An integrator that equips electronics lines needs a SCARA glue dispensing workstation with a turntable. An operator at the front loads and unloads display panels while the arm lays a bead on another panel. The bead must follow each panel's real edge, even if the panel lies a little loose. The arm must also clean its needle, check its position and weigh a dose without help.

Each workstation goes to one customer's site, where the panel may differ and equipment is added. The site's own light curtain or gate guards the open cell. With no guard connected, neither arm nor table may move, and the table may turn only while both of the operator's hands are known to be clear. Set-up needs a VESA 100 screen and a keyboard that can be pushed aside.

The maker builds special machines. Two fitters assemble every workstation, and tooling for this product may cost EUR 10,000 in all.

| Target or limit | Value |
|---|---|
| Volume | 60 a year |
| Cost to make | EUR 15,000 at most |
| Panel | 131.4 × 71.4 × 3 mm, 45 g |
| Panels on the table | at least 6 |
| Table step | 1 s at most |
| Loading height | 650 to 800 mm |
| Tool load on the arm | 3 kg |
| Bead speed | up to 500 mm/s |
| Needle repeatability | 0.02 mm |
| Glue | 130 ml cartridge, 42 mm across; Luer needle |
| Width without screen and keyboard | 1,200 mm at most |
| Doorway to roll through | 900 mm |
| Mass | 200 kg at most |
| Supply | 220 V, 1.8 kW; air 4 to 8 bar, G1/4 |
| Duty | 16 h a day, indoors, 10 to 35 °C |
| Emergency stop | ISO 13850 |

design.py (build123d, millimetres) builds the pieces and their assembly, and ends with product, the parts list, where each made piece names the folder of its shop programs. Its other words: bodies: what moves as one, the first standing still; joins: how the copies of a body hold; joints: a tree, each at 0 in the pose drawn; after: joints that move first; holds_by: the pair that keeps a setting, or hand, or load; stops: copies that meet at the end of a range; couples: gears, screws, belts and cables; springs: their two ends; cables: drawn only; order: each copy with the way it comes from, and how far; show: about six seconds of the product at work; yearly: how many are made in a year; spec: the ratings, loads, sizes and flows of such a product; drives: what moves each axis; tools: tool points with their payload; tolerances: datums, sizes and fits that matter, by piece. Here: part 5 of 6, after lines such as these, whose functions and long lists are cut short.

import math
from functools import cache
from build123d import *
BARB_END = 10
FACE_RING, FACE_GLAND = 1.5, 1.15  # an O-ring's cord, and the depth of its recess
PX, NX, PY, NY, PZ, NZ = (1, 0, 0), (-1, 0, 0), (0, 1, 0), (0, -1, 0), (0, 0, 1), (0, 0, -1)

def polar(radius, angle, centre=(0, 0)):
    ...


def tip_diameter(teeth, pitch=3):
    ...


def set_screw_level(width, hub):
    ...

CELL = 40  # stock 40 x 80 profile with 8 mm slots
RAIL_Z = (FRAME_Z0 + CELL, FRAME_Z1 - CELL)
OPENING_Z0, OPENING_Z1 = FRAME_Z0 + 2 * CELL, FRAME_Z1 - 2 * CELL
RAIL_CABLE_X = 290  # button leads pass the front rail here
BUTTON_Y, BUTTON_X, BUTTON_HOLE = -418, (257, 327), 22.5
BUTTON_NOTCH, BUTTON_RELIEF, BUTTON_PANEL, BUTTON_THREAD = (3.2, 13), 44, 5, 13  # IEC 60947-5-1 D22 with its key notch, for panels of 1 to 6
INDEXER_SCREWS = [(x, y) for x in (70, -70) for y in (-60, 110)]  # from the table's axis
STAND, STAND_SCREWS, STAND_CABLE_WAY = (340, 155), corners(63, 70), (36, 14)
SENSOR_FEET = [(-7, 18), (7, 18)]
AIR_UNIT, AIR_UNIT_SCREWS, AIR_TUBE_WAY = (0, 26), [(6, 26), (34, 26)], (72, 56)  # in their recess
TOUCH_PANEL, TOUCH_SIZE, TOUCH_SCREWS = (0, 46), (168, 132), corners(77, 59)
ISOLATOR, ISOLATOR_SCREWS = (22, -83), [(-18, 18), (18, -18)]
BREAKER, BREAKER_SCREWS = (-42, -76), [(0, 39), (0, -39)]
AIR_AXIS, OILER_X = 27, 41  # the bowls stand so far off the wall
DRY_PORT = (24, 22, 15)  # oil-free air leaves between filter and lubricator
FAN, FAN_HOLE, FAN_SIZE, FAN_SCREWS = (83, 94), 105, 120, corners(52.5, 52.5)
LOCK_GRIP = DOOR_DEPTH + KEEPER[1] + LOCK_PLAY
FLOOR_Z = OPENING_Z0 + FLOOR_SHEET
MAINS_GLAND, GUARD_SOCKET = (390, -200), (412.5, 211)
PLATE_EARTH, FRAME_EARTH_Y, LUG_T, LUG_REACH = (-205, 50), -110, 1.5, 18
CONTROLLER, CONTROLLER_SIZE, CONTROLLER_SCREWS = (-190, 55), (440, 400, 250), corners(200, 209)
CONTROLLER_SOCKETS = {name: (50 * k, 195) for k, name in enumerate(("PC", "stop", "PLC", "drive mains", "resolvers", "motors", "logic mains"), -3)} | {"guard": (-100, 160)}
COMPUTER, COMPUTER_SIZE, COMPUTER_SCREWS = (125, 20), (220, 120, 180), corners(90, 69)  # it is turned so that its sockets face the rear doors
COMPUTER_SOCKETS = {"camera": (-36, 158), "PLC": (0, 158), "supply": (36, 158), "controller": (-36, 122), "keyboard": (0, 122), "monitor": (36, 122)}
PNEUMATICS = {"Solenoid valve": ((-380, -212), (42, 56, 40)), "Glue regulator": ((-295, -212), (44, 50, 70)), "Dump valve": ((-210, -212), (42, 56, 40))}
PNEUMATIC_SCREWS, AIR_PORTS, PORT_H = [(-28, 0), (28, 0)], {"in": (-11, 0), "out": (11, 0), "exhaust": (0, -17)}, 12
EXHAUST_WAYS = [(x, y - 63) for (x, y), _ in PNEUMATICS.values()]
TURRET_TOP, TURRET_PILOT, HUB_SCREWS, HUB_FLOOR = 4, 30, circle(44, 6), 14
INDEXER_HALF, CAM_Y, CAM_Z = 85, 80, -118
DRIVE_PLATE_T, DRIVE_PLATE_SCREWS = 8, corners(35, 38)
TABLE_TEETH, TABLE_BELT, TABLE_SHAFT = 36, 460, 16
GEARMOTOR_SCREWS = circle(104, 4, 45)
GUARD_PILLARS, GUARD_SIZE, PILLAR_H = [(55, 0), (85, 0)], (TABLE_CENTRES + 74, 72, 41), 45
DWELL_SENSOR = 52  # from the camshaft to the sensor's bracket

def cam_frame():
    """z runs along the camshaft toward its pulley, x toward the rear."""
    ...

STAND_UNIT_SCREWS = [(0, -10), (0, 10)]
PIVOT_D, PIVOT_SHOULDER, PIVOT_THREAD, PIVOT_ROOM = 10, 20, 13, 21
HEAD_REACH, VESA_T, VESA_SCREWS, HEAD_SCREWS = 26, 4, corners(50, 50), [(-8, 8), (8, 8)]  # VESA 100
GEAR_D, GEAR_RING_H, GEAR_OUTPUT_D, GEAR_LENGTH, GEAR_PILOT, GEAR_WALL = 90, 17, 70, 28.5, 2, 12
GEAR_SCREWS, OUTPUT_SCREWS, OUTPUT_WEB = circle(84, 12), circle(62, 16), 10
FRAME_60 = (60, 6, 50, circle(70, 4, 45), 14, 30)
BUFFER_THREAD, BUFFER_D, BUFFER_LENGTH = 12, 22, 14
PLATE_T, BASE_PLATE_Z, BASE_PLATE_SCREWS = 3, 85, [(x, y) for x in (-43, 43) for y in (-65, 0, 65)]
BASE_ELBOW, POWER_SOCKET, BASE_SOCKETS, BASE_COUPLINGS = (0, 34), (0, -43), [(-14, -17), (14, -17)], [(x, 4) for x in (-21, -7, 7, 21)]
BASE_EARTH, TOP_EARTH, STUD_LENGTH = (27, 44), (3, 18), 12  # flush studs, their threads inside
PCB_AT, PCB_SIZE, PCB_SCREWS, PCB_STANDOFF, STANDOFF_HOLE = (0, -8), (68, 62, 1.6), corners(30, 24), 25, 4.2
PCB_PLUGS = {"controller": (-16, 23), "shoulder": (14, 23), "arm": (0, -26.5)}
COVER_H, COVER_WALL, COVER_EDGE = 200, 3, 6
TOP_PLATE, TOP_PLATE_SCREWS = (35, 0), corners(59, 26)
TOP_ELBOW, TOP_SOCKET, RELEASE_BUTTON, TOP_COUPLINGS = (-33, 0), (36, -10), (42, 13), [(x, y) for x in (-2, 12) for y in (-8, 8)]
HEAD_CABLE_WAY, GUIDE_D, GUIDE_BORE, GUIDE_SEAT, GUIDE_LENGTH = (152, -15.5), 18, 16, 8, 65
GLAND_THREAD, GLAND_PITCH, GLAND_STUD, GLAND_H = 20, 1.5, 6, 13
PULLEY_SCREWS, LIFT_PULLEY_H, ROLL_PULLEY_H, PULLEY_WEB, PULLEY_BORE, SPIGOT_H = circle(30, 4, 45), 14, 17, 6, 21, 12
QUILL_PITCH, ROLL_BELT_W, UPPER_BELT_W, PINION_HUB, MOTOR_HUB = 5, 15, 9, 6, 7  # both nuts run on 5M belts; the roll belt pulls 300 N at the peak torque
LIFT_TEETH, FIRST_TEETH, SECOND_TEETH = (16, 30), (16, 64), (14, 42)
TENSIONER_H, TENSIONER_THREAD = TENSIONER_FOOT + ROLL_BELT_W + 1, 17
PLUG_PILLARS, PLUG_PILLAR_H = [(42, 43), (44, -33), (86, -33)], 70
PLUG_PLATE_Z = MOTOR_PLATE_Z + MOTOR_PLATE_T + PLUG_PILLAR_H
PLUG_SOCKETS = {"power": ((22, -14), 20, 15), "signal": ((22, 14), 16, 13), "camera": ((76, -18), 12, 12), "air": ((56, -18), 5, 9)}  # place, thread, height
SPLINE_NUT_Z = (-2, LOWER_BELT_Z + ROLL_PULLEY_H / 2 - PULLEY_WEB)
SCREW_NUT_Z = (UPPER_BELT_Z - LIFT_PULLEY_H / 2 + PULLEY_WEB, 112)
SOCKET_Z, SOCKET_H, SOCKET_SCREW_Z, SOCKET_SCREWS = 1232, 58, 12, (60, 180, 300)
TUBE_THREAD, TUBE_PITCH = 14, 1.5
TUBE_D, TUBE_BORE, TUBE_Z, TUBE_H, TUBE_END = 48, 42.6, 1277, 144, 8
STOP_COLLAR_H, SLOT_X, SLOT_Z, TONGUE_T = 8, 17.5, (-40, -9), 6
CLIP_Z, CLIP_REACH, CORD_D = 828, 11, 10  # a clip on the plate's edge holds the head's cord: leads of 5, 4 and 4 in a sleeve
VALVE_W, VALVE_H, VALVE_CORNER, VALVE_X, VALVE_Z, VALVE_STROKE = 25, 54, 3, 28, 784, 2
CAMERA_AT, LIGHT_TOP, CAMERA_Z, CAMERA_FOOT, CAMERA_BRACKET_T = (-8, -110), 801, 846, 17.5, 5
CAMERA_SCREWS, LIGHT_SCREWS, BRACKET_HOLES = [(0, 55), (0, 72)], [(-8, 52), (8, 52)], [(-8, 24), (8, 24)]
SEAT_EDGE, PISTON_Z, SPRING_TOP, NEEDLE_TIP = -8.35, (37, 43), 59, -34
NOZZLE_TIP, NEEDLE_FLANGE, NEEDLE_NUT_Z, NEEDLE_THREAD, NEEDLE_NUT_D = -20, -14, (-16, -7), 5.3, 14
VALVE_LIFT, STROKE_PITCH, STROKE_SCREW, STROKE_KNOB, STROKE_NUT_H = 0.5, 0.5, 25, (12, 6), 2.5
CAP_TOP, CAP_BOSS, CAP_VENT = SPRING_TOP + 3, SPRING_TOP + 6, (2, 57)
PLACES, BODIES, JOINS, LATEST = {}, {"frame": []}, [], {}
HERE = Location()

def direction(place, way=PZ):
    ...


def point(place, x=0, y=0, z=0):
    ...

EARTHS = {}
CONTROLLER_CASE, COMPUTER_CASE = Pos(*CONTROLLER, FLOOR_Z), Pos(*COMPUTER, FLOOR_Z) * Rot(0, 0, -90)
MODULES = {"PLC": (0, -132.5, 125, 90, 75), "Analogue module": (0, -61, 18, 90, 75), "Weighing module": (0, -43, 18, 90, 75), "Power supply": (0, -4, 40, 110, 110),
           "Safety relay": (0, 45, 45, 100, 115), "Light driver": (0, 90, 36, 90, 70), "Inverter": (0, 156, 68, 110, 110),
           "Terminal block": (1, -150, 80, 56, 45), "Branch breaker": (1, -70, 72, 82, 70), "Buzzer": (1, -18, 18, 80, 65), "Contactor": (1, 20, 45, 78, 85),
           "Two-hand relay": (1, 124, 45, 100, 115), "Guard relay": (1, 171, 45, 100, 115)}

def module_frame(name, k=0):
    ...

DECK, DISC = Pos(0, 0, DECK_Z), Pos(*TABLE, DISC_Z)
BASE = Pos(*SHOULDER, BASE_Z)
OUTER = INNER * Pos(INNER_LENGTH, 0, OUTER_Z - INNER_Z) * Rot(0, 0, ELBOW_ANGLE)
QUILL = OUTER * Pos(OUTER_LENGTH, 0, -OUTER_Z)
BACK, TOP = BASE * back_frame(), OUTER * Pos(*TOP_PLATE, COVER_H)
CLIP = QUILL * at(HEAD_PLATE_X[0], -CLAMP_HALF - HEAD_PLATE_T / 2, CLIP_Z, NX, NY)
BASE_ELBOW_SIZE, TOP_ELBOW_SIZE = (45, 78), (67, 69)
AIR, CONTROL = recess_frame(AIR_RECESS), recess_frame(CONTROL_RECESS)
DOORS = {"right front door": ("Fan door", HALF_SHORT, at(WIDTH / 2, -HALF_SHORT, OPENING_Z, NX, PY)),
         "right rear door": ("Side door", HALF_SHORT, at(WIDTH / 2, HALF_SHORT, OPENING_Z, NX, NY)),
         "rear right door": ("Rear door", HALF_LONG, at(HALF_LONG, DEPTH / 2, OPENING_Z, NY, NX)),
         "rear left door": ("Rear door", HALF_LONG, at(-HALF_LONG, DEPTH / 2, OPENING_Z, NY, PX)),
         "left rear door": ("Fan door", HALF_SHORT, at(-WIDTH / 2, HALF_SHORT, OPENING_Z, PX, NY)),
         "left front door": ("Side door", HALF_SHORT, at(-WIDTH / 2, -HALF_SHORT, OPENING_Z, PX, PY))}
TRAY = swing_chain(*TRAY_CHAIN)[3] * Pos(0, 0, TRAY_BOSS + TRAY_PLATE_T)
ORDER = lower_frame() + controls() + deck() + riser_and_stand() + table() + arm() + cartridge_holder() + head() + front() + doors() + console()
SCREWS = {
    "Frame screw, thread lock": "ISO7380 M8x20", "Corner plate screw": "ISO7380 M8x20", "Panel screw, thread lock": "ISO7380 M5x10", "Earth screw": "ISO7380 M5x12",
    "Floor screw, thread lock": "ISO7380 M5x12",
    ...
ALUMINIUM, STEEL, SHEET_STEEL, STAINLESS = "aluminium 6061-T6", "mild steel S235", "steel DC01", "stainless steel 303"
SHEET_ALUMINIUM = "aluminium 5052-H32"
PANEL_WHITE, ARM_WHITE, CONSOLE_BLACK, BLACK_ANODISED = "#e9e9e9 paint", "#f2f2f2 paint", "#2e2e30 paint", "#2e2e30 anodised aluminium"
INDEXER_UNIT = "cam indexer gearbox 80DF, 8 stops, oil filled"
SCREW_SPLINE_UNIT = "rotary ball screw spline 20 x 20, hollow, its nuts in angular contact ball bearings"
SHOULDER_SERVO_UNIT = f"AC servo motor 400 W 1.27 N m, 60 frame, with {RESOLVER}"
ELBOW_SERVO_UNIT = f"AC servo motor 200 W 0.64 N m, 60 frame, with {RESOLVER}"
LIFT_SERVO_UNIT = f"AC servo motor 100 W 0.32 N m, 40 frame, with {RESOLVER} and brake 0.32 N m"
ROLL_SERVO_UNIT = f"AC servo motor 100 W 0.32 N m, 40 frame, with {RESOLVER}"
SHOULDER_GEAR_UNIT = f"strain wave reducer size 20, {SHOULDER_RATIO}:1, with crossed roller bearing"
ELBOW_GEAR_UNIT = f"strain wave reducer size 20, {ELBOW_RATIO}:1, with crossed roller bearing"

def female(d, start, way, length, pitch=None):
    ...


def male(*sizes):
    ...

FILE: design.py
def females(d, points, z, way, length):
    return [female(d, (x, y, z), way, length) for x, y in points]


def pulley_thread(teeth, bore, width, hub, pitch=3):
    outside = bore + 10 if hub else tip_diameter(teeth, pitch)
    return female(4, (bore / 2, 0, set_screw_level(width, hub)), PX, (outside - bore) / 2)


def made(material, finish, threads=None):
    return {"material": material, "finish": finish, **({"threads": threads} if threads else {})}


def bought(name, finish, grams=None, threads=None, **words):
    return {"bought": name, "finish": finish, **({"grams": grams} if grams else {}), **({"threads": threads} if threads else {}), **words}


PIECES = {
    "Long rail": made("aluminium 6063-T6", "aluminium"),
    "Short rail": made("aluminium 6063-T6", "aluminium"),
    "Post": made("aluminium 6063-T6", "aluminium"),
    "Corner plate": made(STEEL, "#3a3a3c paint"),
    "Floor": made(SHEET_ALUMINIUM, "aluminium"),
    "Electrical plate": made("galvanised steel DX51D", "zinc steel"),
    "Deck": made(ALUMINIUM, "aluminium"),
    "Drive plate": made(STEEL, "zinc steel"),
    "Belt guard": made("galvanised steel DX51D", "zinc steel"),
    "Sensor bracket": made("galvanised steel DX51D", "zinc steel"),
    "Dwell flag": made(STEEL, "zinc steel"),
    "Riser foot": made(STEEL, "#b9babd paint"),
    "Riser tube": made(STEEL, "#b9babd paint"),
    "Riser top": made(STEEL, "#b9babd paint"),
    "Gusset": made(STEEL, "#b9babd paint"),
    "Stand plate": made(ALUMINIUM, "aluminium"),
    "Stand wall": made(ALUMINIUM, "aluminium"),
    "Hub": made("steel C45", "nickel"),
    "Disc": made(ALUMINIUM, "aluminium"),
    "Fixture": made("phenolic laminate", "#e8803c plastic"),
    "Inner link": made("aluminium A356", ARM_WHITE),
    "Base": made("aluminium A356", ARM_WHITE),
    "Motor adapter": made(ALUMINIUM, "aluminium"),
    "Base plate": made(ALUMINIUM, ARM_WHITE),
    "Measurement board": made("FR4", "green plastic"),
    "Link cap": made(ALUMINIUM, ARM_WHITE),
    "Outer link": made("aluminium A356", ARM_WHITE),
    "Roll pulley": made(ALUMINIUM, "aluminium"),
    "Countershaft": made("alloy steel 42CrMo4", "steel"),
    "Nut housing": made(ALUMINIUM, "aluminium"),
    "Lift pulley": made(ALUMINIUM, "aluminium"),
    "Motor plate": made(ALUMINIUM, "aluminium"),
    "Nut plate": made(STEEL, "zinc steel"),
    "Cover": made("PA12", ARM_WHITE),
    "Top plate": made(ALUMINIUM, ARM_WHITE),
    "Cartridge socket": made(ALUMINIUM, "aluminium", [female(TUBE_D, (0, 0, SOCKET_H), NZ, TUBE_THREAD, TUBE_PITCH)]),
    "Glue connector": made(STAINLESS, "stainless steel"),
    "Cartridge tube": made(ALUMINIUM, "aluminium", [male(TUBE_D, (0, 0, 0), PZ, TUBE_THREAD, TUBE_PITCH)]),
    "Tool clamp": made(ALUMINIUM, "aluminium"),
    "Camera bracket": made("aluminium 5052-H32", "aluminium"),
    "Head plate": made(ALUMINIUM, "aluminium"),
    "Valve body": made(ALUMINIUM, "#1458b8 anodised aluminium", [female(20, (0, 0, VALVE_H), NZ, 7, 1), female(12, (0, 0, FACE_GLAND), PZ, 7.5 - FACE_GLAND, 1)]),
    "Valve piston": made(STAINLESS, "stainless steel"),
    "Valve stem": made(STAINLESS, "stainless steel"),
    "Valve spring": made("stainless steel 304", "stainless steel"),
    "Valve cap": made(ALUMINIUM, "aluminium", [male(20, (0, 0, VALVE_H - 6), PZ, 4, 1), female(5, (0, 0, CAP_BOSS), NZ, CAP_BOSS - SPRING_TOP, STROKE_PITCH)]),
    "Valve nozzle": made(STAINLESS, "stainless steel", [male(12, (0, 0, 2), PZ, 4.5, 1), male(10, (0, 0, -12), PZ, 4, 1)]),
    "Needle nut": made(STAINLESS, "stainless steel", [female(10, (0, 0, NEEDLE_NUT_Z[1]), NZ, NEEDLE_THREAD, 1)]),
    "Front panel": made(SHEET_ALUMINIUM, PANEL_WHITE),
    "Air recess box": made(SHEET_ALUMINIUM, PANEL_WHITE),
    "Control recess box": made(SHEET_ALUMINIUM, PANEL_WHITE),
    "Apron": made(SHEET_ALUMINIUM, PANEL_WHITE),
    "Mullion": made(SHEET_ALUMINIUM, PANEL_WHITE),
    "Fan door": made(SHEET_ALUMINIUM, PANEL_WHITE),
    "Side door": made(SHEET_ALUMINIUM, PANEL_WHITE),
    "Rear door": made(SHEET_ALUMINIUM, PANEL_WHITE),
    "Post bracket": made(STEEL, CONSOLE_BLACK),
    "Post foot": made(ALUMINIUM, BLACK_ANODISED),
    "Console post": made(STEEL, "blackened steel"),
    "Post collar": made(ALUMINIUM, BLACK_ANODISED),
    "Swing arm": made(ALUMINIUM, BLACK_ANODISED),
    "Tray boss": made(STEEL, CONSOLE_BLACK),
    "Tray plate": made(STEEL, CONSOLE_BLACK),
    "Tray": made(SHEET_STEEL, CONSOLE_BLACK),
    "Monitor head": made(ALUMINIUM, BLACK_ANODISED),
    "VESA plate": made(STEEL, CONSOLE_BLACK),
    "Plug plate": made(ALUMINIUM, "aluminium"),
    "Levelling foot": bought("levelling foot M16, 68 across", "#2a2a2c paint", 420, [male(16, (0, 0, 45), PZ, 85)]),
    "Foot lock nut": {"bought": "ISO4035 M16"},
    "Caster fork": bought("braked swivel caster, wheel 58, stem M12", "#2a2a2c paint", 260, [male(12, (0, 0, 0), PZ, 10)]),
    "Caster wheel": bought("braked swivel caster, wheel 58, stem M12", "black plastic", 70),
    "Clinch nut M5": {"bought": "CLINCH M5"},
    "Mains gland": bought("cable gland M16", "black plastic", 10, [male(16, (0, 0, 0), NZ, 8, 1.5)]),
    "Gland nut": bought("panel lock nut M16 x 1.5", "black plastic", None, [female(16, (0, 0, 0), PZ, 5, 1.5)]),
    "Guard socket": bought("keyed connector M12, 8 pins 24 V", "nickel", 15, [male(12, (0, 0, 0), NZ, 10, 1)]),
    "Hammer nut M5": bought("hammer nut M5 for slot 8", "zinc steel", 4, [female(5, (0, 0, 0), NZ, 4.5)]),
    "Earth lug": bought("ring terminal M5 with toothed washer", "nickel", 2),
    "Earth washer": bought("thick plain washer DIN 7349 M5, 5.3 x 15 x 2", "zinc steel", 2.4),
    "Earth lock washer": bought("conical spring lock washer DIN 6796 M5, 5.3 x 11 x 1.2, free height 1.55", "zinc steel", 0.7),
    "Arm controller": bought("four-axis robot controller 220 V with servo drives, separate logic supply, stop and safeguard inputs", "#4a4d52 paint", 24000),
    "Vision PC": bought("fanless industrial PC 24 V 60 W, with a PoE camera port to IEEE 802.3af", "#2a2a2c paint", 3000),
    "Clinch nut M4": {"bought": "CLINCH M4"},
    "DIN rail": bought("top hat rail 35 x 7.5", "zinc steel", 140),
    "PLC": bought("PLC 24 V, 16 inputs, 16 outputs", "#55585c plastic", 450),
    "Analogue module": bought("PLC side-bus module 24 V, 2 outputs and 2 inputs 0 to 10 V, 12 bit", "#55585c plastic", 90),
    "Weighing module": bought("PLC side-bus module 24 V for one load cell, 5 V excitation, 24 bit", "#55585c plastic", 90),
    "Power supply": bought("rail power supply 220 V to 24 V 10 A with fuse", "#b8bcc2 plastic", 900),
    "Safety relay": bought("two-channel safety relay 24 V with monitored reset, three instant and two delayed contacts", "#e6c21e plastic", 350),
    "Two-hand relay": bought("two-hand control relay 24 V, ISO 13851 type IIIC, three safety contacts", "#e6c21e plastic", 300),
    "Guard relay": bought("two-channel safety relay 24 V for a light curtain or gate switch, monitored reset, four safety contacts", "#e6c21e plastic", 300),
    "Light driver": bought("ring light driver 24 V 1 A", "#2a2a2c plastic", 150),
    "Inverter": bought("inverter 220 V 0.4 kW with brake output and safe torque off", "#3a3f48 plastic", 800),
    "Buzzer": bought("rail buzzer 24 V 1 W", "#e4e4e0 plastic", 60),
    "Terminal block": bought("rail terminal set with earth terminals 20 A", "#8c9096 plastic", 200),
    "Branch breaker": bought("circuit breakers 2 x two-pole 220 V 10 A", "#e4e4e0 plastic", 420),
    "Contactor": bought("contactor 18 A with mirror contact, coil 24 V", "#d0d2d4 plastic", 350),
    "Solenoid valve": bought("solenoid valve block 3/2, normally closed, 24 V 2 W", "aluminium", 220),
    "Dump valve": bought("solenoid valve block 3/2, normally closed, 24 V 2 W", "aluminium", 220),
    "Glue regulator": bought("electro-pneumatic regulator 24 V 3 W, set point and pressure signal 0 to 10 V", "#d0d2d4 plastic", 260),
    "Hammer nut M6": bought("hammer nut M6 for slot 8", "zinc steel", 4, [female(6, (0, 0, 0), NZ, 4.5)]),
    "Rail grommet": bought("sleeve grommet 7.5 x 40", "black rubber", 1, material="rubber NBR"),
    "Grommet": bought("sleeve grommet for a 12 mm hole", "black rubber", 1, material="rubber NBR"),
    "Indexer housing": bought(INDEXER_UNIT, "#4f6f8f paint", 13000, [*females(8, INDEXER_SCREWS, 0, NZ, 18), *[female(8, point(cam_frame(), x, y, INDEXER_HALF), NX, 15) for x, y in DRIVE_PLATE_SCREWS],
                                     *[female(4, point(cam_frame(), -DWELL_SENSOR - y, x, -INDEXER_HALF), PX, 12) for x, y in SENSOR_FEET]]),
    "Indexer turret": bought(INDEXER_UNIT, "steel", 3200, females(6, HUB_SCREWS, TURRET_TOP, NZ, 14)),
    "Indexer camshaft": bought(INDEXER_UNIT, "steel", 2800),
    "Table gearmotor": bought("AC gear motor 220 V 200 W, 20 N m at 70 rpm, with brake", "#5b6068 paint", 4600, females(6, GEARMOTOR_SCREWS, 0, NZ, 16)),
    "Table gearmotor shaft": bought("AC gear motor 220 V 200 W, 20 N m at 70 rpm, with brake", "steel", 400),
    "Table pulley": bought("timing pulley HTD 5M, 36 teeth, bore 16", "aluminium", None, [pulley_thread(TABLE_TEETH, 16, 16, 10, 5)], material="aluminium"),
    "Table belt": bought("timing belt HTD 460-5M-15", "black rubber", 25, material="rubber"),
    "Pillar": bought("steel hexagon spacer M4 x 45", "zinc steel", 18, [male(4, (0, 0, 0), NZ, 8), female(4, (0, 0, PILLAR_H), NZ, 10)]),
    "Proximity switch": bought("inductive proximity sensor M12, 24 V", "nickel", 25, [male(12, (0, 0, -22), PZ, 44, 1)]),
    "Switch nut": bought("panel lock nut M12 x 1", "nickel", None, [female(12, (0, 0, 0), PZ, 4, 1)]),
    "Black button": bought("push button 22 mm, 24 V, black", "black plastic", 35, [male(22, (0, 0, 0), NZ, BUTTON_THREAD, 1)]),
    "Button nut": bought("panel lock nut M22 x 1", "black plastic", None, [female(22, (0, 0, 0), PZ, 6, 1)]),
    "Red button": bought("push button 22 mm, 24 V, red, one make and one break contact", "#b0202a plastic", 35, [male(22, (0, 0, 0), NZ, BUTTON_THREAD, 1)]),
    "Emergency stop button": bought("emergency stop button 22 mm, two channels, 24 V", "#b0202a plastic", 50, [male(22, (0, 0, 0), NZ, BUTTON_THREAD, 1)]),
    "Dowel pin": {"bought": "ISO2338 6x20"},
    "Needle aligner": bought("needle alignment sensor 24 V", "aluminium", 300, females(4, STAND_UNIT_SCREWS, 0, PZ, 10)),
    "Aligner liner": bought("needle alignment sensor 24 V", "black plastic", 10),
    "Purge cup": bought("needle purge cup", "white plastic", 20, females(4, STAND_UNIT_SCREWS, 0, PZ, 10)),
    "Purge cup wiper": bought("needle purge cup", "#d8508c plastic", 3),
    "Dose scale": bought("strain gauge weighing cell 200 g, 5 V, 2 mV/V", "#b4b4bc paint", 350, females(4, STAND_UNIT_SCREWS, 0, PZ, 10)),
    "Home dog": bought("steel hexagon spacer M5 x 40", "zinc steel", 18, [male(5, (0, 0, 0), NZ, 10)]),
    "Workpiece": bought("customer's display panel", "#aebccb plastic", 45, prop=True),
    "Core plug": bought("blanking plug for a 40 mm hole", "white rubber", 8, material="rubber NBR"),
    "Output O-ring": {"bought": "ORING 53x1.5"},
    "Stop buffer": bought("steel stop pin M12 x 14, class 10.9, with polyurethane sleeve 22 x 12", "black plastic", 26, [male(BUFFER_THREAD, (0, 0, 0), NZ, BUFFER_LENGTH)]),
    "Shaft seal": bought("radial shaft seal 14 x 24 x 6", "black rubber", 3, material="rubber NBR"),
    "Gear O-ring": {"bought": "ORING 74x2"},
    "Shoulder motor stator": bought(SHOULDER_SERVO_UNIT, "#232326 paint", 800),
    "Shoulder motor rotor": bought(SHOULDER_SERVO_UNIT, "steel", 220, [female(5, (0, 0, FRAME_60[5]), NZ, 12)]),
    "Shoulder resolver": bought(SHOULDER_SERVO_UNIT, "#a02820 plastic", 90),
    "Shoulder flexspline": bought(SHOULDER_GEAR_UNIT, "steel", 370),
    "Shoulder circular spline": bought(SHOULDER_GEAR_UNIT, "steel", 330, females(3, OUTPUT_SCREWS, GEAR_LENGTH, NZ, 8)),
    "Shoulder wave generator": bought(SHOULDER_GEAR_UNIT, "steel", 130),
    "Board standoff": {"bought": "STANDOFF M3x25"},
    "Clinch stud": {"bought": f"STUD M5x{STUD_LENGTH}"},
    "Base elbow": bought("swivel conduit elbow M25, short", "#ececec plastic", 60, [male(25, (0, 0, 0), NZ, 11, 1.5)]),
    "Lock nut M25": bought("panel lock nut M25 x 1.5", "nickel", None, [female(25, (0, 0, 0), PZ, 4, 1.5)]),
    "Power socket": bought("motor power connector M25, 18 pins 250 V 10 A", "#c8c8ca paint", 80, [male(25, (0, 0, 0), NZ, 12, 1.5)]),
    "Signal socket": bought("signal connector M16, 19 pins", "#dcdcde paint", 25, [male(16, (0, 0, 0), NZ, 10, 1)]),
    "Lock nut M16": bought("panel lock nut M16 x 1", "nickel", None, [female(16, (0, 0, 0), PZ, 3, 1)]),
    "Air coupling": bought("bulkhead push-in fitting M5 with gasket and barb", "#dcdcde paint", 4, [male(5, (0, 0, 0), NZ, 3.5)]),
    "Elbow motor stator": bought(ELBOW_SERVO_UNIT, "#232326 paint", 560),
    "Elbow motor rotor": bought(ELBOW_SERVO_UNIT, "steel", 170, [female(5, (0, 0, FRAME_60[5]), NZ, 12)]),
    "Elbow resolver": bought(ELBOW_SERVO_UNIT, "#a02820 plastic", 90),
    "Elbow flexspline": bought(ELBOW_GEAR_UNIT, "steel", 370),
    "Elbow circular spline": bought(ELBOW_GEAR_UNIT, "steel", 330, females(3, OUTPUT_SCREWS, GEAR_LENGTH, NZ, 8)),
    "Elbow wave generator": bought(ELBOW_GEAR_UNIT, "steel", 130),
    "Head gland": bought("low cable gland M20, bore 16, with split insert for a 10 mm cord", "#dcdcde plastic", 9, [male(GLAND_THREAD, (0, 0, 0), NZ, GLAND_STUD, GLAND_PITCH)]),
    "Cable guide": bought("nylon tube 18 x 1, 65 long", "white plastic", 4, material="PA6"),
    "Spline nut ring": bought(SCREW_SPLINE_UNIT, "steel", 200),
    "Spline nut": bought(SCREW_SPLINE_UNIT, "steel", 330, females(3, PULLEY_SCREWS, SPLINE_NUT_Z[1], NZ, 8)),
    "Tensioner hub": bought("eccentric belt tension roller 22 x 16", "steel", 25, [female(5, (0, 0, 0), PZ, TENSIONER_THREAD)]),
    "Tensioner roller": bought("eccentric belt tension roller 22 x 16", "steel", 18),
    "Bearing outer ring": {"bought": "BEARING 698"},
    "Bearing inner ring": {"bought": "BEARING 698"},
    "Countershaft pinion": bought("timing pulley HTD 5M, 14 teeth, bore 10", "aluminium", None, [pulley_thread(SECOND_TEETH[0], 10, ROLL_BELT_W + 1, PINION_HUB)], material="aluminium"),
    "Countershaft wheel": bought("timing pulley HTD 3M, 64 teeth, bore 10", "aluminium", None, [pulley_thread(FIRST_TEETH[1], 10, UPPER_BELT_W + 1, 0)], material="aluminium"),
    "Roll belt": bought("timing belt HTD 375-5M-15", "black rubber", 21, material="rubber"),
    "Screw nut ring": bought(SCREW_SPLINE_UNIT, "steel", 240),
    "Screw nut": bought(SCREW_SPLINE_UNIT, "steel", 400, females(3, PULLEY_SCREWS, SCREW_NUT_Z[0], PZ, 8)),
    "Long dowel pin": {"bought": "ISO2338 6x60"},
    "Lift motor stator": bought(LIFT_SERVO_UNIT, "#232326 paint", 290),
    "Lift motor rotor": bought(LIFT_SERVO_UNIT, "steel", 70),
    "Lift resolver": bought(LIFT_SERVO_UNIT, "#a02820 plastic", 45),
    "Lift brake": bought(LIFT_SERVO_UNIT, "#55585c paint", 200),
    "Lift motor pulley": bought("timing pulley HTD 5M, 16 teeth, bore 8", "aluminium", None, [pulley_thread(LIFT_TEETH[0], 8, UPPER_BELT_W + 1, MOTOR_HUB)], material="aluminium"),
    "Roll motor stator": bought(ROLL_SERVO_UNIT, "#232326 paint", 290),
    "Roll motor rotor": bought(ROLL_SERVO_UNIT, "steel", 70),
    "Roll resolver": bought(ROLL_SERVO_UNIT, "#a02820 plastic", 45),
    "Roll motor pulley": bought("timing pulley HTD 3M, 16 teeth, bore 8", "aluminium", None, [pulley_thread(FIRST_TEETH[0], 8, UPPER_BELT_W + 1, MOTOR_HUB)], material="aluminium"),
    "Lift belt": bought("timing belt HTD 275-5M-9", "black rubber", 9, material="rubber"),
    "Countershaft belt": bought("timing belt HTD 231-3M-9", "black rubber", 5, material="rubber"),
    "Quill": bought(SCREW_SPLINE_UNIT, "chrome", 560),
    "Plug pillar": bought("steel hexagon spacer M4 x 70", "zinc steel", 29, [male(4, (0, 0, 0), NZ, 8), female(4, (0, 0, PLUG_PILLAR_H), NZ, 10)]),
    "Arm power socket": bought("keyed motor power connector M20, 12 pins 250 V 7.5 A", "nickel", 35, [male(20, (0, 0, 0), NZ, 10, 1)]),
    "Lock nut M20": bought("panel lock nut M20 x 1", "nickel", None, [female(20, (0, 0, 0), PZ, 3, 1)]),
    "Camera socket": bought("Ethernet connector M12, X-coded", "nickel", 15, [male(12, (0, 0, 0), NZ, 10, 1)]),
    "Insert M4": {"bought": "INSERT M4x8"},
    "Insert M3": {"bought": "INSERT M3x6"},
    "Top elbow": bought("swivel conduit elbow M25, long", "#ececec plastic", 70, [male(25, (0, 0, 0), NZ, 11, 1.5)]),
    "Brake release button": bought("push button 12 mm, 24 V", "#dcdcde paint", 10, [male(12, (0, 0, 0), NZ, 12, 1)]),

    "Lock nut M12": bought("panel lock nut M12 x 1", "nickel", None, [female(12, (0, 0, 0), PZ, 3, 1)]),
    "Glue outlet": bought("compression fitting M5 with gasket, for 4 mm tube", "stainless steel", 4, [male(5, (0, 0, 0), NZ, 3.5)]),
    "Quill bumper": bought("rubber washer 24 x 32 x 3", "black rubber", 2, material="rubber NBR"),
    "Outlet washer": bought("rubber washer 5 x 11 x 2", "black rubber", 1, material="rubber FKM"),
    "Cartridge": bought("glue cartridge 130 ml", "white plastic", 170),
    "Cartridge plunger": bought("glue cartridge 130 ml", "white plastic", 5),
    "Cartridge gasket": bought("rubber washer 30 x 44 x 2", "black rubber", 2, material="rubber NBR"),
    "Air inlet": bought("swivel quick air coupling M10 x 1", "brass", 14, [male(10, (0, 0, 0), NZ, 7, 1)]),
    "Air inlet sleeve": bought("swivel quick air coupling M10 x 1", "#1c4fd0 plastic", 6),
    "Air inlet plug": bought("swivel quick air coupling M10 x 1", "#e0a8a0 plastic", 6),
    "Stop collar": bought("shaft collar 20 x 32 x 8", "stainless steel", 30, [female(4, (-16, 0, STOP_COLLAR_H / 2), PX, 6)]),
    "Ring light": bought("LED ring light 24 V 8 W", "aluminium", 260, females(4, LIGHT_SCREWS, 0, NZ, 8)),
    "Ring light diffuser": bought("LED ring light 24 V 8 W", "#4a4a4e plastic", 30),
    "Camera": bought("GigE camera 29 mm, C-mount, PoE to IEEE 802.3af, 3 W", "#38383a paint", 70, [female(25.4, (0, 0, 0), PZ, 5, 0.794), *[female(3, (x, CAMERA_FOOT, z + LIGHT_TOP - CAMERA_Z), NY, 7) for x, z in CAMERA_SCREWS]]),
    "Lens mount": bought("C-mount lens 16 mm", "aluminium", 20, [male(25.4, (0, 0, 0), PZ, 4, 0.794), female(18, (0, 0, -13), PZ, 10, 0.5)]),
    "Lens": bought("C-mount lens 16 mm", "black paint", 50, [male(18, (0, 0, 0), PZ, 6, 0.5)]),
    "Stem seal": bought("lip seal 4 x 8 x 4", "black rubber", 1, material="rubber FKM"),
    "Stroke screw": bought("knurled adjusting screw M5 x 0.5 x 25, hardened tip", "stainless steel", 9, [male(5, (0, 0, 0), PZ, STROKE_SCREW, STROKE_PITCH)]),
    "Stroke lock nut": {"bought": "ISO4035 M5x0.5", "finish": "stainless steel"},
    "Piston O-ring": {"bought": "ORING 15x1.5"},
    "Nozzle O-ring": {"bought": "ORING 12x1.5", "material": "rubber FKM"},
    "Needle": bought("Luer dispensing needle 18 G", "#d8508c plastic", 1, material="PP"),
    "Valve fitting": bought("compression fitting M5 with gasket, black", "black plastic", 3, [male(5, (0, 0, 0), NZ, 3.5)]),
    "Cord clip": bought("stainless P-clip for a 10 mm cord", "stainless steel", 4),
    "Weld stud": bought("aluminium weld stud M5 x 10", "aluminium", 0.6, [male(5, (0, 0, 0.8), PZ, 9.2)], material=SHEET_ALUMINIUM),
    "Earth nut": {"bought": "ISO4032 M5"},
    "Air unit": bought("filter regulator and lubricator G1/4 with gauge", "aluminium", 420, females(5, AIR_UNIT_SCREWS, 0, PZ, 8)),
    "Air bowl": bought("filter regulator and lubricator G1/4 with gauge", "#dfe2e4 plastic", 25),
    "Air gauge": bought("filter regulator and lubricator G1/4 with gauge", "chrome", 40),
    "Gauge dial": bought("filter regulator and lubricator G1/4 with gauge", "#dcdcf4 plastic", 2),
    "Touch panel": bought("touch panel 24 V 6 W", "#1e1e20 plastic", 500, females(4, TOUCH_SCREWS, 0, PZ, 6.5)),
    "Touch bezel": bought("touch panel 24 V 6 W", "#68686a plastic", 15),
    "Touch screen": bought("touch panel 24 V 6 W", "#262628 plastic", 20),
    "Isolator switch": bought("rotary isolator switch 220 V 20 A", "#55585c plastic", 120, females(4, ISOLATOR_SCREWS, 0, NZ, 10)),
    "Isolator plate": bought("isolator handle, lockable", "#e08a48 plastic", 15),
    "Isolator knob": bought("isolator handle, lockable", "#8e1620 plastic", 15),
    "Main breaker": bought("residual current breaker 220 V 16 A", "#e8e8e4 plastic", 220, females(4, BREAKER_SCREWS, 0, NZ, 10)),
    "Breaker lever": bought("residual current breaker 220 V 16 A", "#b4c03c plastic", 4),
    "Shim": bought("shim washer 5.3 x 15 x 1", "stainless steel", 1),
    "Door pull": bought("snap-in recessed pull 52 x 78", "#c4c4c6 plastic", 18, material="ABS"),
    "Lock barrel": bought("quarter-turn lock M16 with detent and stops", "black paint", 12, [male(16, (0, 0, 0), PZ, 18, 1)]),
    "Lock plug": bought("quarter-turn lock M16 with detent and stops", "black paint", 8, [female(4, (0, 0, LOCK_GRIP + 1.9), NZ, 8)]),
    "Lock cam": bought("lock cam 23 mm", "zinc steel", 6),
    "Fan": bought("fan 120 x 120 x 25 with guards, 24 V 4 W", "black plastic", 150, females(4, FAN_SCREWS, 0, PZ, 12)),
    "Fan impeller": bought("fan 120 x 120 x 25 with guards, 24 V 4 W", "black plastic", 50),
    "Hinge door leaf": bought("zinc hinge 45 x 53", "#c8c8ca paint", 28),
    "Hinge frame leaf": bought("zinc hinge 45 x 53", "#c8c8ca paint", 40),
    "Post foot screw": bought("cap screw M5 x 50, threaded up to the head", "zinc steel", 8, [male(5, (0, 0, 0), NZ, 50)]),
    "Pivot washer": bought("sintered bronze thrust washer 10.2 x 28 x 1.5", "#3a3226 bronze", 6, material="sintered bronze"),
    "Thrust washer": bought("hardened thrust washer 10.2 x 20 x 1", "blackened steel", 2),
    "Disc springs": bought("two nested disc springs DIN 2093 A20, free height 2.65, 3 kN at 2.3", "blackened steel", 4, material="spring steel"),
    "Pivot screw, thread lock": bought("shoulder screw ISO 7379 10 x 20, M8, with nylon patch", "blackened steel", 26, [male(8, (0, 0, 0), NZ, PIVOT_THREAD)]),
    "Pivot lock nut": {"bought": "ISO4035 M8", "finish": "blackened steel"},
    "Post cap": bought("tube plug 32 x 2", "#2c2c2e plastic", 4, material="LDPE"),
    "Pivot cap": bought("domed push-in cap for a 21 mm hole", "black rubber", 3, material="rubber EPDM"),
    "Monitor": bought("monitor 15 inch, 24 V 15 W", "#3a3a3c plastic", 1900, females(4, VESA_SCREWS, 0, PZ, 10)),
    "Monitor screen": bought("monitor 15 inch, 24 V 15 W", "#2a2a2c paint", 200),
    "Keyboard": bought("USB keyboard", "#222224 plastic", 380),
    "Mouse": bought("USB mouse", "#222224 plastic", 80),
    **{name: {"bought": code, "finish": "zinc steel"} for name, code in SCREWS.items()},
}


def hinge(name, parent, body, place, **words):
    return {"name": name, "type": "hinge", "on": parent, "moves": body, "at": point(place), "axis": direction(place), **words}


def idler(body, parent, place, axis=PZ):
    """A shaft that follows one of the driven axes."""
    return {**hinge(body, parent, body, place), "axis": list(axis)}


def belt(follows, drive, follower, driver, band):
    return {"follows": follows, "drive": drive, "between": [follower, driver], "belt": band + "-1"}


def unit(follows, drive, ratio, follower, driver):
    return {"follows": follows, "drive": drive, "ratio": ratio, "between": [follower + "-1", driver + "-1"], "unit": True}


def servo(joint, axis, rated, peak, speed, **words):
    return {"joint": joint, "by": [f"{axis} motor stator-1", f"{axis} motor rotor-1"], "rated": rated, "peak": peak, "speed": speed, **words}


WIRE_LANE, OVERHEAD_Z, FRONT_LANE = 135, 510, -240


def run(body, frame, *corners):
    return [(body, Vector(point(frame, *corner))) for corner in corners]


def cable(d, finish, *runs):
    """Straight legs from corner to corner, joined by bends of 3.5 diameters."""
    stations = [station for leg in runs for station in leg]
    legs = [b - a for (_, a), (_, b) in zip(stations, stations[1:])]
    through = [(*stations[0], legs[0])]
    for (body, corner), before, after in zip(stations[1:], legs, legs[1:]):
        setback = 3.5 * d * math.tan(math.radians(before.get_angle(after)) / 2)
        through += [(body, corner - before.normalized() * setback, before), (body, corner + after.normalized() * setback, after)]
    through.append((*stations[-1], legs[-1]))
    return {"d": d, "finish": finish, "through": [[body, [round(v, 2) for v in spot], [round(v, 3) for v in way.normalized()]] for body, spot, way in through]}


def fixed(*corners):
    return run("frame", HERE, *corners)


def terminal(name, number, side, copy=0):
    """From a module's terminal (side 1: the upper row) out to the lane in front of the rails."""
    width, height, depth = MODULES[name][2:]
    x, y = (number - (width // 9 - 1) / 2) * 9, side * (height / 2 - 7)
    return run("frame", module_frame(name, copy), (x, y, 0.7 * depth - 3), (x, y, WIRE_LANE))


def jumper(d, finish, source, target):
    return cable(d, finish, terminal(*source), terminal(*target)[::-1])


def overhead(d, finish, source, *runs):
    """From a terminal up to the level that passes over the electrical plate."""
    lead = terminal(*source)
    return cable(d, finish, lead, fixed((lead[1][1].X, lead[1][1].Y, OVERHEAD_Z)), *runs)


def forward(d, finish, source, z, *runs):
    """From a terminal to the lane behind the front panel."""
    lead = terminal(*source)
    return cable(d, finish, lead, fixed((lead[1][1].X, FRONT_LANE, z)), *runs)


def button_lead(source, x):
    way, z = math.copysign(RAIL_CABLE_X, x), RAIL_Z[1] + CELL / 2
    lane = [(way, FRONT_LANE, OVERHEAD_Z)] if x < 0 else [(way + 35, FRONT_LANE + 10, OVERHEAD_Z)]
    return overhead(3, CONTROL_WIRE, source, fixed(*[(300, FRONT_LANE, OVERHEAD_Z)][: x < 0], *lane, (way, -290, z), (way, -382, z), (x, BUTTON_Y + 22, z - 12), (x, BUTTON_Y + 9, z - 12)))


def fan_lead(source, name, *corners):
    """It crosses to the door beside the hinge."""
    return overhead(4, SIGNAL_WIRE, source, fixed(*corners), run(name, DOORS[name][2], (40, -20, 30), (FAN[0], -10, 15), (FAN[0], FAN[1] - FAN_SIZE / 2, 15)))


def controller(name, x=-462, z=OVERHEAD_Z):
    """Down beside the arm controller, and into one of its sockets."""
    mouth = point(CONTROLLER_CASE, -CONTROLLER_SIZE[0] / 2 - 8, *CONTROLLER_SOCKETS[name])
    return fixed((x, mouth[1], z), (x, *mouth[1:]), mouth)


def computer(name, top):
    """Out of one of the PC's sockets, past the length of its plug, and up to a level."""
    (y, z), face = COMPUTER_SOCKETS[name], -COMPUTER_SIZE[0] / 2 - 8
    out = face - (80 if z < 140 else 60)
    return run("frame", COMPUTER_CASE, (face, y, z), (out, y, z), (out, y, top - FLOOR_Z))


def port(name, which, rise):
    """Up from a port of an air valve, or from its coil's plug."""
    centre, (_, _, height) = PNEUMATICS[name]
    x, y, z = (*AIR_PORTS[which], height + PORT_H) if which in AIR_PORTS else (0, 18, height)
    return run("frame", Pos(*centre, FLOOR_Z), (x, y, z), (x, y, rise))


def to_base(d, finish, socket, way_x, mouth):
    """From the controller's socket up through the deck to the arm's base."""
    x, y, z = point(BACK, *mouth)
    return cable(d, finish, controller(socket, z=470)[::-1], fixed((way_x, y, 470), (way_x, y, z), (x, y, z)))


def board_plug(name, out):
    return run("frame", PLACES["Measurement board"][0] * Pos(*PCB_PLUGS[name]), (0, 0, PCB_SIZE[2]), (0, 0, out))


def in_cover(d, finish, *corners):
    """A lead of the conduit, from the top elbow."""
    return cable(d, finish, run("outer link", OUTER, (TOP_PLATE[0] + TOP_ELBOW[0], 0, COVER_H - 8), *corners))


def service_loop(d, finish, name, side):
    """From the top elbow to a socket on the plug plate. Its slack hangs over the elbow motor, and lets the top plate be lifted 150 to reach the plugs."""
    (x, y), _, height = PLUG_SOCKETS[name]
    mouth = PLUG_PLATE_Z + PLATE_T + height
    arch = mouth + 4 * d
    return in_cover(d, finish, (2, 0, 176), (-38, -24 * side, 150), (-38, -24 * side, 106), (-24, 24 * side, 106), (-24, 24 * side, arch), (x, y, arch), (x, y, mouth))


def branch(d, finish, name, z, *corners):
    """From a socket on the plug plate down to a level, and on to what it serves."""
    x, y = PLUG_SOCKETS[name][0]
    return cable(d, finish, run("outer link", OUTER, (x, y, PLUG_PLATE_Z + PLATE_T - BARB_END), (x, y, z), *corners))


def lug(name, rise):
    """From an earth terminal's barrel, and away from the metal that it lies on."""
    return run(*EARTHS[name], (LUG_REACH, 0, 2.7), (LUG_REACH + 14, 0, 2.7), (LUG_REACH + 14, 0, rise))


def earth_wire(number, side, name, rise, *corners):
    return cable(3, EARTH_WIRE, terminal("Terminal block", number, side), fixed(*corners), lug(name, rise)[::-1])


def through_base(d, finish, source, spot):
    """Behind the base's plate, from a fitting to the conduit."""
    end = 3.5 * d - 18.6
    return cable(d, finish, run("frame", BACK, (*source, end + 0.1), (*source, -18.6), (*spot, -18.6), (*spot, end + 0.1)))


def head_cord():
    """Through the guide tube and the gland, then as a coiled cord round the quill to the clip. At +400 degrees of roll it closes to a radius of 36, clear of the clamp."""
    (x, y), steps = HEAD_CABLE_WAY, 17
    cord = cable(CORD_D, CORD_SLEEVE, run("outer link", OUTER, CORD_START, (x, y, CORD_START[2]), (x, y, -GLAND_H)))
    for k in range(steps + 1):
        angle, z = COIL_ANGLES[0] + (COIL_ANGLES[1] - COIL_ANGLES[0]) * k / steps, COIL_Z[0] + (COIL_Z[1] - COIL_Z[0]) * k / steps
        body = "outer link" if k < steps / 2 else "spline nut" if k < steps else "quill"
        cord["through"].append([body, point(QUILL, *polar(COIL_R, angle), z), direction(QUILL, (*polar(1, angle + 90), -0.08))])
    cord["through"] += [["quill", point(CLIP, CLIP_REACH, rise, CORD_D / 2 + 0.9), NZ] for rise in (5, -5)]
    return cord


def head_lead(d, finish, drop, frame, *tail):
    """From the end of the cord to what it serves."""
    return cable(d, finish, run("quill", CLIP, *[(CLIP_REACH, -fall, CORD_D / 2 + 0.9) for fall in (5, drop)]), run("quill", frame, *tail))


CORD_START, COIL_R, COIL_Z, COIL_ANGLES, CORD_SLEEVE = (104, -18, 118), 50, (932, 864), (235, 1260), "#d4d5d8 plastic"
MAINS_WIRE, CONTROL_WIRE, MOTOR_WIRE, SIGNAL_WIRE, EARTH_WIRE, AIR_TUBE = "black rubber", "#2850a0 plastic", "#d87818 plastic", "#8a8d92 plastic", "#9ab020 plastic", "#cfd8de plastic"

# 220 V, 16 A: cord, isolator, residual current breaker, terminals, branch breakers. Branch 1 (10 A) stays on at a stop: the 24 V supply and the arm
#   controller's logic. Branch 2 (10 A) runs through both contactors to the controller's servo drives and the inverter.
# 220 V motors: the controller's servo drives feed shoulder (2.8 A, 8.4 A peak), elbow (1.6 A, 4.8 A), lift and roll (0.9 A, 2.7 A each) through the power
#   socket and the conduit; the inverter feeds the table's motor (1.2 A) and its brake.
# 24 V, 10 A from the supply: PLC with its two side-bus modules, the three safety relays, vision PC with monitor, touch panel, light driver, two fans.
#   PLC outputs: solenoid valve, dump valve, inverter start, buzzer. PLC inputs: two-hand, guard and stop status, home and dwell sensors, aligner.
#   The analogue module feeds the glue regulator, sets it by 0 to 10 V and reads its pressure; the weighing module excites the scale's bridge and reads it.
# Start is a two-hand control: each red button goes with both its contacts to the two-hand relay, which closes only while both are held, pressed within 0.5 s.
#   Its contacts tell the PLC, and lie in both channels of the inverter's safe torque off: the table turns only while both hands stay on the buttons, and brakes
#   when one lets go. Cycle stop is on the touch panel.
# Guard: the light curtain or gate switch of the place where the cell stands plugs into the socket under the floor, and both its channels go to the guard relay.
#   Its contacts lie in the controller's safeguard input, and in series with the two-hand relay's: while the guard is open or unplugged, neither arm nor table
#   can move. The black button resets it.
# Emergency stop, category 1: the button opens both channels of the safety relay. Its instant contacts tell the PLC, which ends the cycle; open the
#   controller's stop input, so that the drives brake the arm; and take the 24 V off the PLC's outputs for inverter start and both solenoids, so that the
#   table brakes, the glue valve shuts and the cartridge is vented. After 0.5 s its delayed contacts drop both contactors. Releasing the button starts
#   nothing: the relay resets only on the black button, in series with both contactors' mirror contacts, and the cycle then waits for start.
# 24 V, 1 A from the controller's logic, on during a stop: the lift brake (0.3 A, also by the release button) and the measurement board, which reads the four
#   resolvers and, without mains, counts their turns on its cell.
# 48 V, 0.35 A from the vision PC's PoE port: the camera (0.07 A), over the pairs of its Ethernet lead.
# Data: Ethernet from the vision PC to the camera, to the arm controller (offsets and paths) and to the PLC (recipe and camera trigger).
# Air, 4 to 8 bar: oiled air to the solenoid valve (valve piston); oil-free air to the glue regulator and dump valve (cartridge). All three exhaust under the
#   floor. Both lines pass the base's plate and the conduit. Two fittings on the base and three on the cover are spare: their tubes are left out
# Earth: from the terminals to electrical plate, floor, front panel, frame and deck, and from the floor to each door; from the power socket's earth pin to
#   the base plate's stud, and through the conduit to the top plate's; the motors' cables earth the links and the indexer.
# Outer link: the leads of its three motors, the brake, the resolvers and the head end in the plug plate's keyed sockets, and are laid before the cover goes on.
#   The conduit's four plugs go into these through the cover's opening, the top plate held aside; unplugged, they free the cover.
# The leads share the conduit, and camera, light and valve air share the head's cord: there they are drawn as one
CABLES = [
    cable(9, MAINS_WIRE, fixed((300, 330, 5), (MAINS_GLAND[0], 100, 5), (*MAINS_GLAND, 5), (*MAINS_GLAND, 240), (292, -225, 268), (292, -271, 268))),
    cable(6, MAINS_WIRE, fixed((292, -271, 282), (292, -245, 282), (228, -245, 305), (228, -276, 305))),
    forward(6, MAINS_WIRE, ("Terminal block", 0, -1), 245, fixed((228, FRONT_LANE, 245), (228, -276, 245))),
    earth_wire(7, -1, "plate", WIRE_LANE),
    earth_wire(6, -1, "floor 6", 50),
    earth_wire(5, -1, "panel", 70, (405, FRONT_LANE + 25, 335), (200, FRONT_LANE + 25, 335)),
    earth_wire(6, 1, "frame", 45),
    earth_wire(7, 1, "deck", 70, (405, -78, OVERHEAD_Z + 20)),
    *[cable(3, EARTH_WIRE, lug(name, 45), lug(f"floor {number}", 70)[::-1]) for number, name in enumerate(DOORS)],
    jumper(5, MAINS_WIRE, ("Terminal block", 3, 1), ("Branch breaker", 3, 1)),
    jumper(5, MAINS_WIRE, ("Branch breaker", 0, -1), ("Power supply", 0, -1)),
    jumper(5, MAINS_WIRE, ("Branch breaker", 6, -1), ("Contactor", 1, -1)),
    jumper(5, MAINS_WIRE, ("Contactor", 1, 1), ("Contactor", 1, 1, 1)),
    jumper(5, MAINS_WIRE, ("Contactor", 1, -1, 1), ("Inverter", 1, -1)),
    overhead(7, MAINS_WIRE, ("Contactor", 3, -1, 1), fixed((200, 200, OVERHEAD_Z), (-200, 200, OVERHEAD_Z)), controller("drive mains")),
    overhead(5, MAINS_WIRE, ("Branch breaker", 1, -1), fixed((200, 230, OVERHEAD_Z), (-300, 230, OVERHEAD_Z)), controller("logic mains", -445)),
    overhead(6, MOTOR_WIRE, ("Inverter", 6, -1), fixed((-28, 200, OVERHEAD_Z - 15), (-28, 155, OVERHEAD_Z - 15))),
    jumper(3, CONTROL_WIRE, ("Power supply", 0, 1), ("PLC", 12, 1)),
    jumper(3, CONTROL_WIRE, ("Power supply", 1, 1), ("Safety relay", 0, 1)),
    jumper(3, CONTROL_WIRE, ("Power supply", 2, 1), ("Light driver", 0, 1)),
    jumper(3, CONTROL_WIRE, ("Power supply", 1, 1), ("Analogue module", 0, 1)),
    jumper(3, CONTROL_WIRE, ("Power supply", 2, 1), ("Weighing module", 0, 1)),
    jumper(3, CONTROL_WIRE, ("Power supply", 1, -1), ("Two-hand relay", 0, 1)),
    jumper(3, CONTROL_WIRE, ("Power supply", 2, -1), ("Guard relay", 0, 1)),
    jumper(3, CONTROL_WIRE, ("Two-hand relay", 1, 1), ("PLC", 1, 1)),  # start
    jumper(4, CONTROL_WIRE, ("Two-hand relay", 1, -1), ("Guard relay", 0, -1)),  # both channels of the safe torque off
    jumper(4, CONTROL_WIRE, ("Guard relay", 3, 1), ("Inverter", 5, -1)),
    jumper(3, CONTROL_WIRE, ("Guard relay", 1, 1), ("PLC", 2, 1)),  # guard status
    jumper(3, CONTROL_WIRE, ("Guard relay", 2, 1), ("Safety relay", 2, 1)),  # the reset button's second contact
    overhead(4, CONTROL_WIRE, ("Guard relay", 4, 1), fixed((200, 222, OVERHEAD_Z), (-200, 222, OVERHEAD_Z)), controller("guard")),
    cable(5, SIGNAL_WIRE, terminal("Guard relay", 2, -1), fixed((*GUARD_SOCKET, OPENING_Z0 + 10))),
    jumper(3, CONTROL_WIRE, ("Safety relay", 0, -1), ("Contactor", 4, 1)),
    jumper(3, CONTROL_WIRE, ("Safety relay", 1, -1), ("Contactor", 4, 1, 1)),
    jumper(3, CONTROL_WIRE, ("Safety relay", 2, -1), ("Contactor", 0, 1)),  # the mirror contacts
    jumper(3, CONTROL_WIRE, ("Contactor", 0, -1), ("Contactor", 0, -1, 1)),
    jumper(3, CONTROL_WIRE, ("Contactor", 0, 1, 1), ("Safety relay", 3, -1)),
    jumper(3, CONTROL_WIRE, ("Safety relay", 3, 1), ("PLC", 7, 1)),  # stop status
    jumper(3, CONTROL_WIRE, ("Safety relay", 4, -1), ("PLC", 7, -1)),  # the common of the outputs that drive
    overhead(4, CONTROL_WIRE, ("Safety relay", 4, 1), fixed((200, 208, OVERHEAD_Z), (-200, 208, OVERHEAD_Z)), controller("stop", -450)),
    jumper(3, CONTROL_WIRE, ("PLC", 12, -1), ("Inverter", 4, -1)),
    jumper(4, SIGNAL_WIRE, ("PLC", 11, -1), ("Buzzer", 0, -1)),
    *[forward(3, CONTROL_WIRE, ("PLC", number, -1), FLOOR_Z + 180, port(name, "coil", 180)[::-1]) for number, name in ((8, "Solenoid valve"), (9, "Dump valve"))],
    forward(4, SIGNAL_WIRE, ("Analogue module", 0, -1), FLOOR_Z + 180, port("Glue regulator", "coil", 180)[::-1]),
    forward(4, CONTROL_WIRE, ("PLC", 0, -1), 397, fixed((290, FRONT_LANE, 397), (290, -296, 397))),
    overhead(4, CONTROL_WIRE, ("Power supply", 3, -1), computer("supply", OVERHEAD_Z)[::-1]),
    overhead(5, SIGNAL_WIRE, ("PLC", 8, 1), computer("PLC", OVERHEAD_Z)[::-1]),
    cable(5, SIGNAL_WIRE, computer("controller", 452), fixed((-200, 190, 452)), controller("PC", -450, 452)),
    overhead(5, SIGNAL_WIRE, ("PLC", 11, 1), fixed((200, 215, OVERHEAD_Z), (-200, 215, OVERHEAD_Z)), controller("PLC", -450)),
    button_lead(("Safety relay", 2, 1), -BUTTON_X[1]),  # reset
    button_lead(("Two-hand relay", 2, 1), -BUTTON_X[0]),
    button_lead(("Two-hand relay", 3, 1), BUTTON_X[0]),
    button_lead(("Safety relay", 1, 1), BUTTON_X[1]),
    overhead(3, CONTROL_WIRE, ("PLC", 3, 1), fixed((200, 190, OVERHEAD_Z), (60, 190, OVERHEAD_Z + 5), (17, 150, 570), (17, 63, 570), (17, 63, 660), (17, 36, 660))),
    overhead(3, CONTROL_WIRE, ("PLC", 4, 1), fixed((200, -225, OVERHEAD_Z), (-125, -225, OVERHEAD_Z), (-125, -160, 490), (-125, -131, 490))),
    overhead(4, SIGNAL_WIRE, ("PLC", 5, 1), run("frame", DECK * Pos(*STAND) * Pos(*STAND_CABLE_WAY), (-1.5, 1.5, -100), (-1.5, 1.5, 88), (-22, 1.5, 88))),
    overhead(4, SIGNAL_WIRE, ("Weighing module", 1, 1), run("frame", DECK * Pos(*STAND) * Pos(*STAND_CABLE_WAY), (1.5, -1.5, -100), (1.5, -1.5, 88), (1.5, -18, 88))),
    fan_lead(("Power supply", 3, 1), "right front door", (440, -290, 470)),
    fan_lead(("Power supply", 3, 1), "left rear door", (200, 300, OVERHEAD_Z), (-440, 300, OVERHEAD_Z), (-440, 300, 440)),
    cable(4, MAINS_WIRE, computer("monitor", 420), fixed((200, 140, 420), (200, -256, 420), (450, -256, 480), (450, -256, 640), (526, -246, 668), (526, -247, 850)),
          run("monitor arm", HERE, (685, -190, 878)), run("monitor", HERE, (755, -280, 902), (755, -321, 902))),
    cable(3, MAINS_WIRE, computer("keyboard", 425), fixed((192, 140, 425), (192, -264, 425), (450, -264, 485), (450, -264, 640), (560, -340, 680)),
          run("tray", HERE, (640, -370, 735), (640, -398, 730))),
    cable(3, MAINS_WIRE, run("tray", TRAY, (106, 30, 7), (122, 52, 7), (140, 58, 7), (148, 40, 8))),
    to_base(10, SIGNAL_WIRE, "motors", -184, (*POWER_SOCKET, PLATE_T + 40)),
    to_base(6, SIGNAL_WIRE, "resolvers", -176, (*BASE_SOCKETS[0], PLATE_T + 13)),
    cable(5, SIGNAL_WIRE, computer("camera", 470), fixed((-176, 251, 480), (-176, 251, 820), (-121, 251, 820))),
    overhead(4, SIGNAL_WIRE, ("Light driver", 2, 1), fixed((200, 256, OVERHEAD_Z), (-174, 256, OVERHEAD_Z), (-174, 256, 820), (-121, 256, 820))),
    cable(4, AIR_TUBE, run("frame", AIR * Pos(*AIR_UNIT), (OILER_X + 28, 0, AIR_AXIS), (OILER_X + 43, 0, AIR_AXIS), (OILER_X + 43, 24, AIR_AXIS - 2), (74, 30, 12), (74, 30, -40)), port("Solenoid valve", "in", 140)[::-1]),
    cable(4, AIR_TUBE, run("frame", AIR * Pos(*AIR_UNIT), DRY_PORT, (DRY_PORT[0], 55, DRY_PORT[2]), (62, 55, 18), (70, 30, 18), (70, 30, -34)), port("Glue regulator", "in", 150)[::-1]),
    cable(4, AIR_TUBE, port("Glue regulator", "out", 110), port("Dump valve", "in", 110)[::-1]),
    cable(4, AIR_TUBE, port("Solenoid valve", "out", 310), fixed((-174, 286, 492), (-174, 286, 841), (-117, 286, 841))),
    cable(4, AIR_TUBE, port("Dump valve", "out", 318), fixed((-174, 244, 500), (-174, 244, 841), (-117, 244, 841))),
    *[cable(4, AIR_TUBE, port(name, "exhaust", 110), fixed((*way, FLOOR_Z + 110), (*way, OPENING_Z0 - 40))) for name, way in zip(PNEUMATICS, EXHAUST_WAYS)],
    cable(2, EARTH_WIRE, run("frame", BACK, (*POWER_SOCKET, -9), (0, -43, -17), (24, -12, -17), (24, 14, -10)), lug("Base plate", 0)[:1]),
    cable(2, EARTH_WIRE, lug("Base plate", 0)[:1], run("frame", BACK, (22, 16, -6), (12, 14, -17), (4, 29, -17), (4, 29, -8))),
    cable(2, EARTH_WIRE, run("outer link", OUTER, (TOP_PLATE[0] + TOP_ELBOW[0], 0, COVER_H - 8), (2, 0, 180), (66, 24, 178)), run(*EARTHS["Top plate"], (LUG_REACH + 8, 0, 5), (LUG_REACH, 0, 2.7))),
    cable(4, MOTOR_WIRE, run("frame", BASE, (-96, 0, 42), (-54, 0, 42), (-54, 0, 94), (-39, 0, 94))),
    cable(3, SIGNAL_WIRE, run("frame", BASE, (-36, 0, 70), (-48, 0, 70)), board_plug("shoulder", 22)[::-1]),
    cable(3, SIGNAL_WIRE, run("frame", BACK, (*BASE_SOCKETS[0], -10), (-14, -21, -16), (-16, -53, -16), (-16, -53, -44)), board_plug("controller", 22)[::-1]),
    cable(3.5, SIGNAL_WIRE, board_plug("arm", 26), run("frame", BACK, (0, 46, -49), (0, 40, -8))),
    cable(5, MOTOR_WIRE, run("frame", BACK, (*POWER_SOCKET, -9), (0, -43, -44), (28, -20, -44), (28, 28, -44), (*BASE_ELBOW, -30), (*BASE_ELBOW, -8))),
    through_base(3, SIGNAL_WIRE, BASE_SOCKETS[1], (0, 28)),
    through_base(4, AIR_TUBE, BASE_COUPLINGS[0], (-6, 31)),
    through_base(4, AIR_TUBE, BASE_COUPLINGS[-1], (6, 31)),
    # The conduit is long enough for the stretched arm
    {"d": 20, "finish": "#e4e4e4 plastic", "through": [["frame", point(PLACES["Base elbow"][0], -BASE_ELBOW_SIZE[1], 0, BASE_ELBOW_SIZE[0]), PZ],
                                                       ["inner link", [-250, 130, 1190], [-0.18, -0.86, 0.48]],
                                                       ["outer link", point(PLACES["Top elbow"][0], -TOP_ELBOW_SIZE[1], 0, TOP_ELBOW_SIZE[0]), direction(PLACES["Top elbow"][0], PX)]]},
    service_loop(6, MOTOR_WIRE, "power", -1),
    service_loop(5, SIGNAL_WIRE, "signal", 1),
    service_loop(5, SIGNAL_WIRE, "camera", -1),
    service_loop(4, AIR_TUBE, "air", -1),
    branch(4, MOTOR_WIRE, "power", 94, (-55, -3, 94), (-55, -3, 52), (-39, -3, 52)),  # elbow
    branch(3, SIGNAL_WIRE, "signal", 98, (-48, 3, 98), (-48, 3, 76), (-36, 3, 76)),
    branch(4, MOTOR_WIRE, "power", 92, (94, -14, 92), (94, 18, 110), (108.8, 18, 110)),  # lift
    branch(3, CONTROL_WIRE, "power", 86, (98, -14, 86), (98, 18, 155), (110.8, 18, 155)),
    branch(3, SIGNAL_WIRE, "signal", 97, (36, -10, 97), (90, -10, 97), (90, 18, 174), (110.8, 18, 174)),
    branch(4, MOTOR_WIRE, "power", 110, (53.2, -10, 110)),  # roll
    branch(3, SIGNAL_WIRE, "signal", 120, (36, -9, 132), (54.2, -9, 132)),
    branch(5, SIGNAL_WIRE, "camera", CORD_START[2], CORD_START),  # head
    branch(4, SIGNAL_WIRE, "signal", 104, (36, -23, 104), (80, -23, 112), CORD_START),
    branch(4, AIR_TUBE, "air", CORD_START[2], CORD_START),
    in_cover(3, CONTROL_WIRE, (2, 0, 178), (77, 13, 178), (77, 13, COVER_H - 9)),
    in_cover(3, SIGNAL_WIRE, (2, 0, 176), (71, -10, 176), (71, -10, COVER_H - 7)),
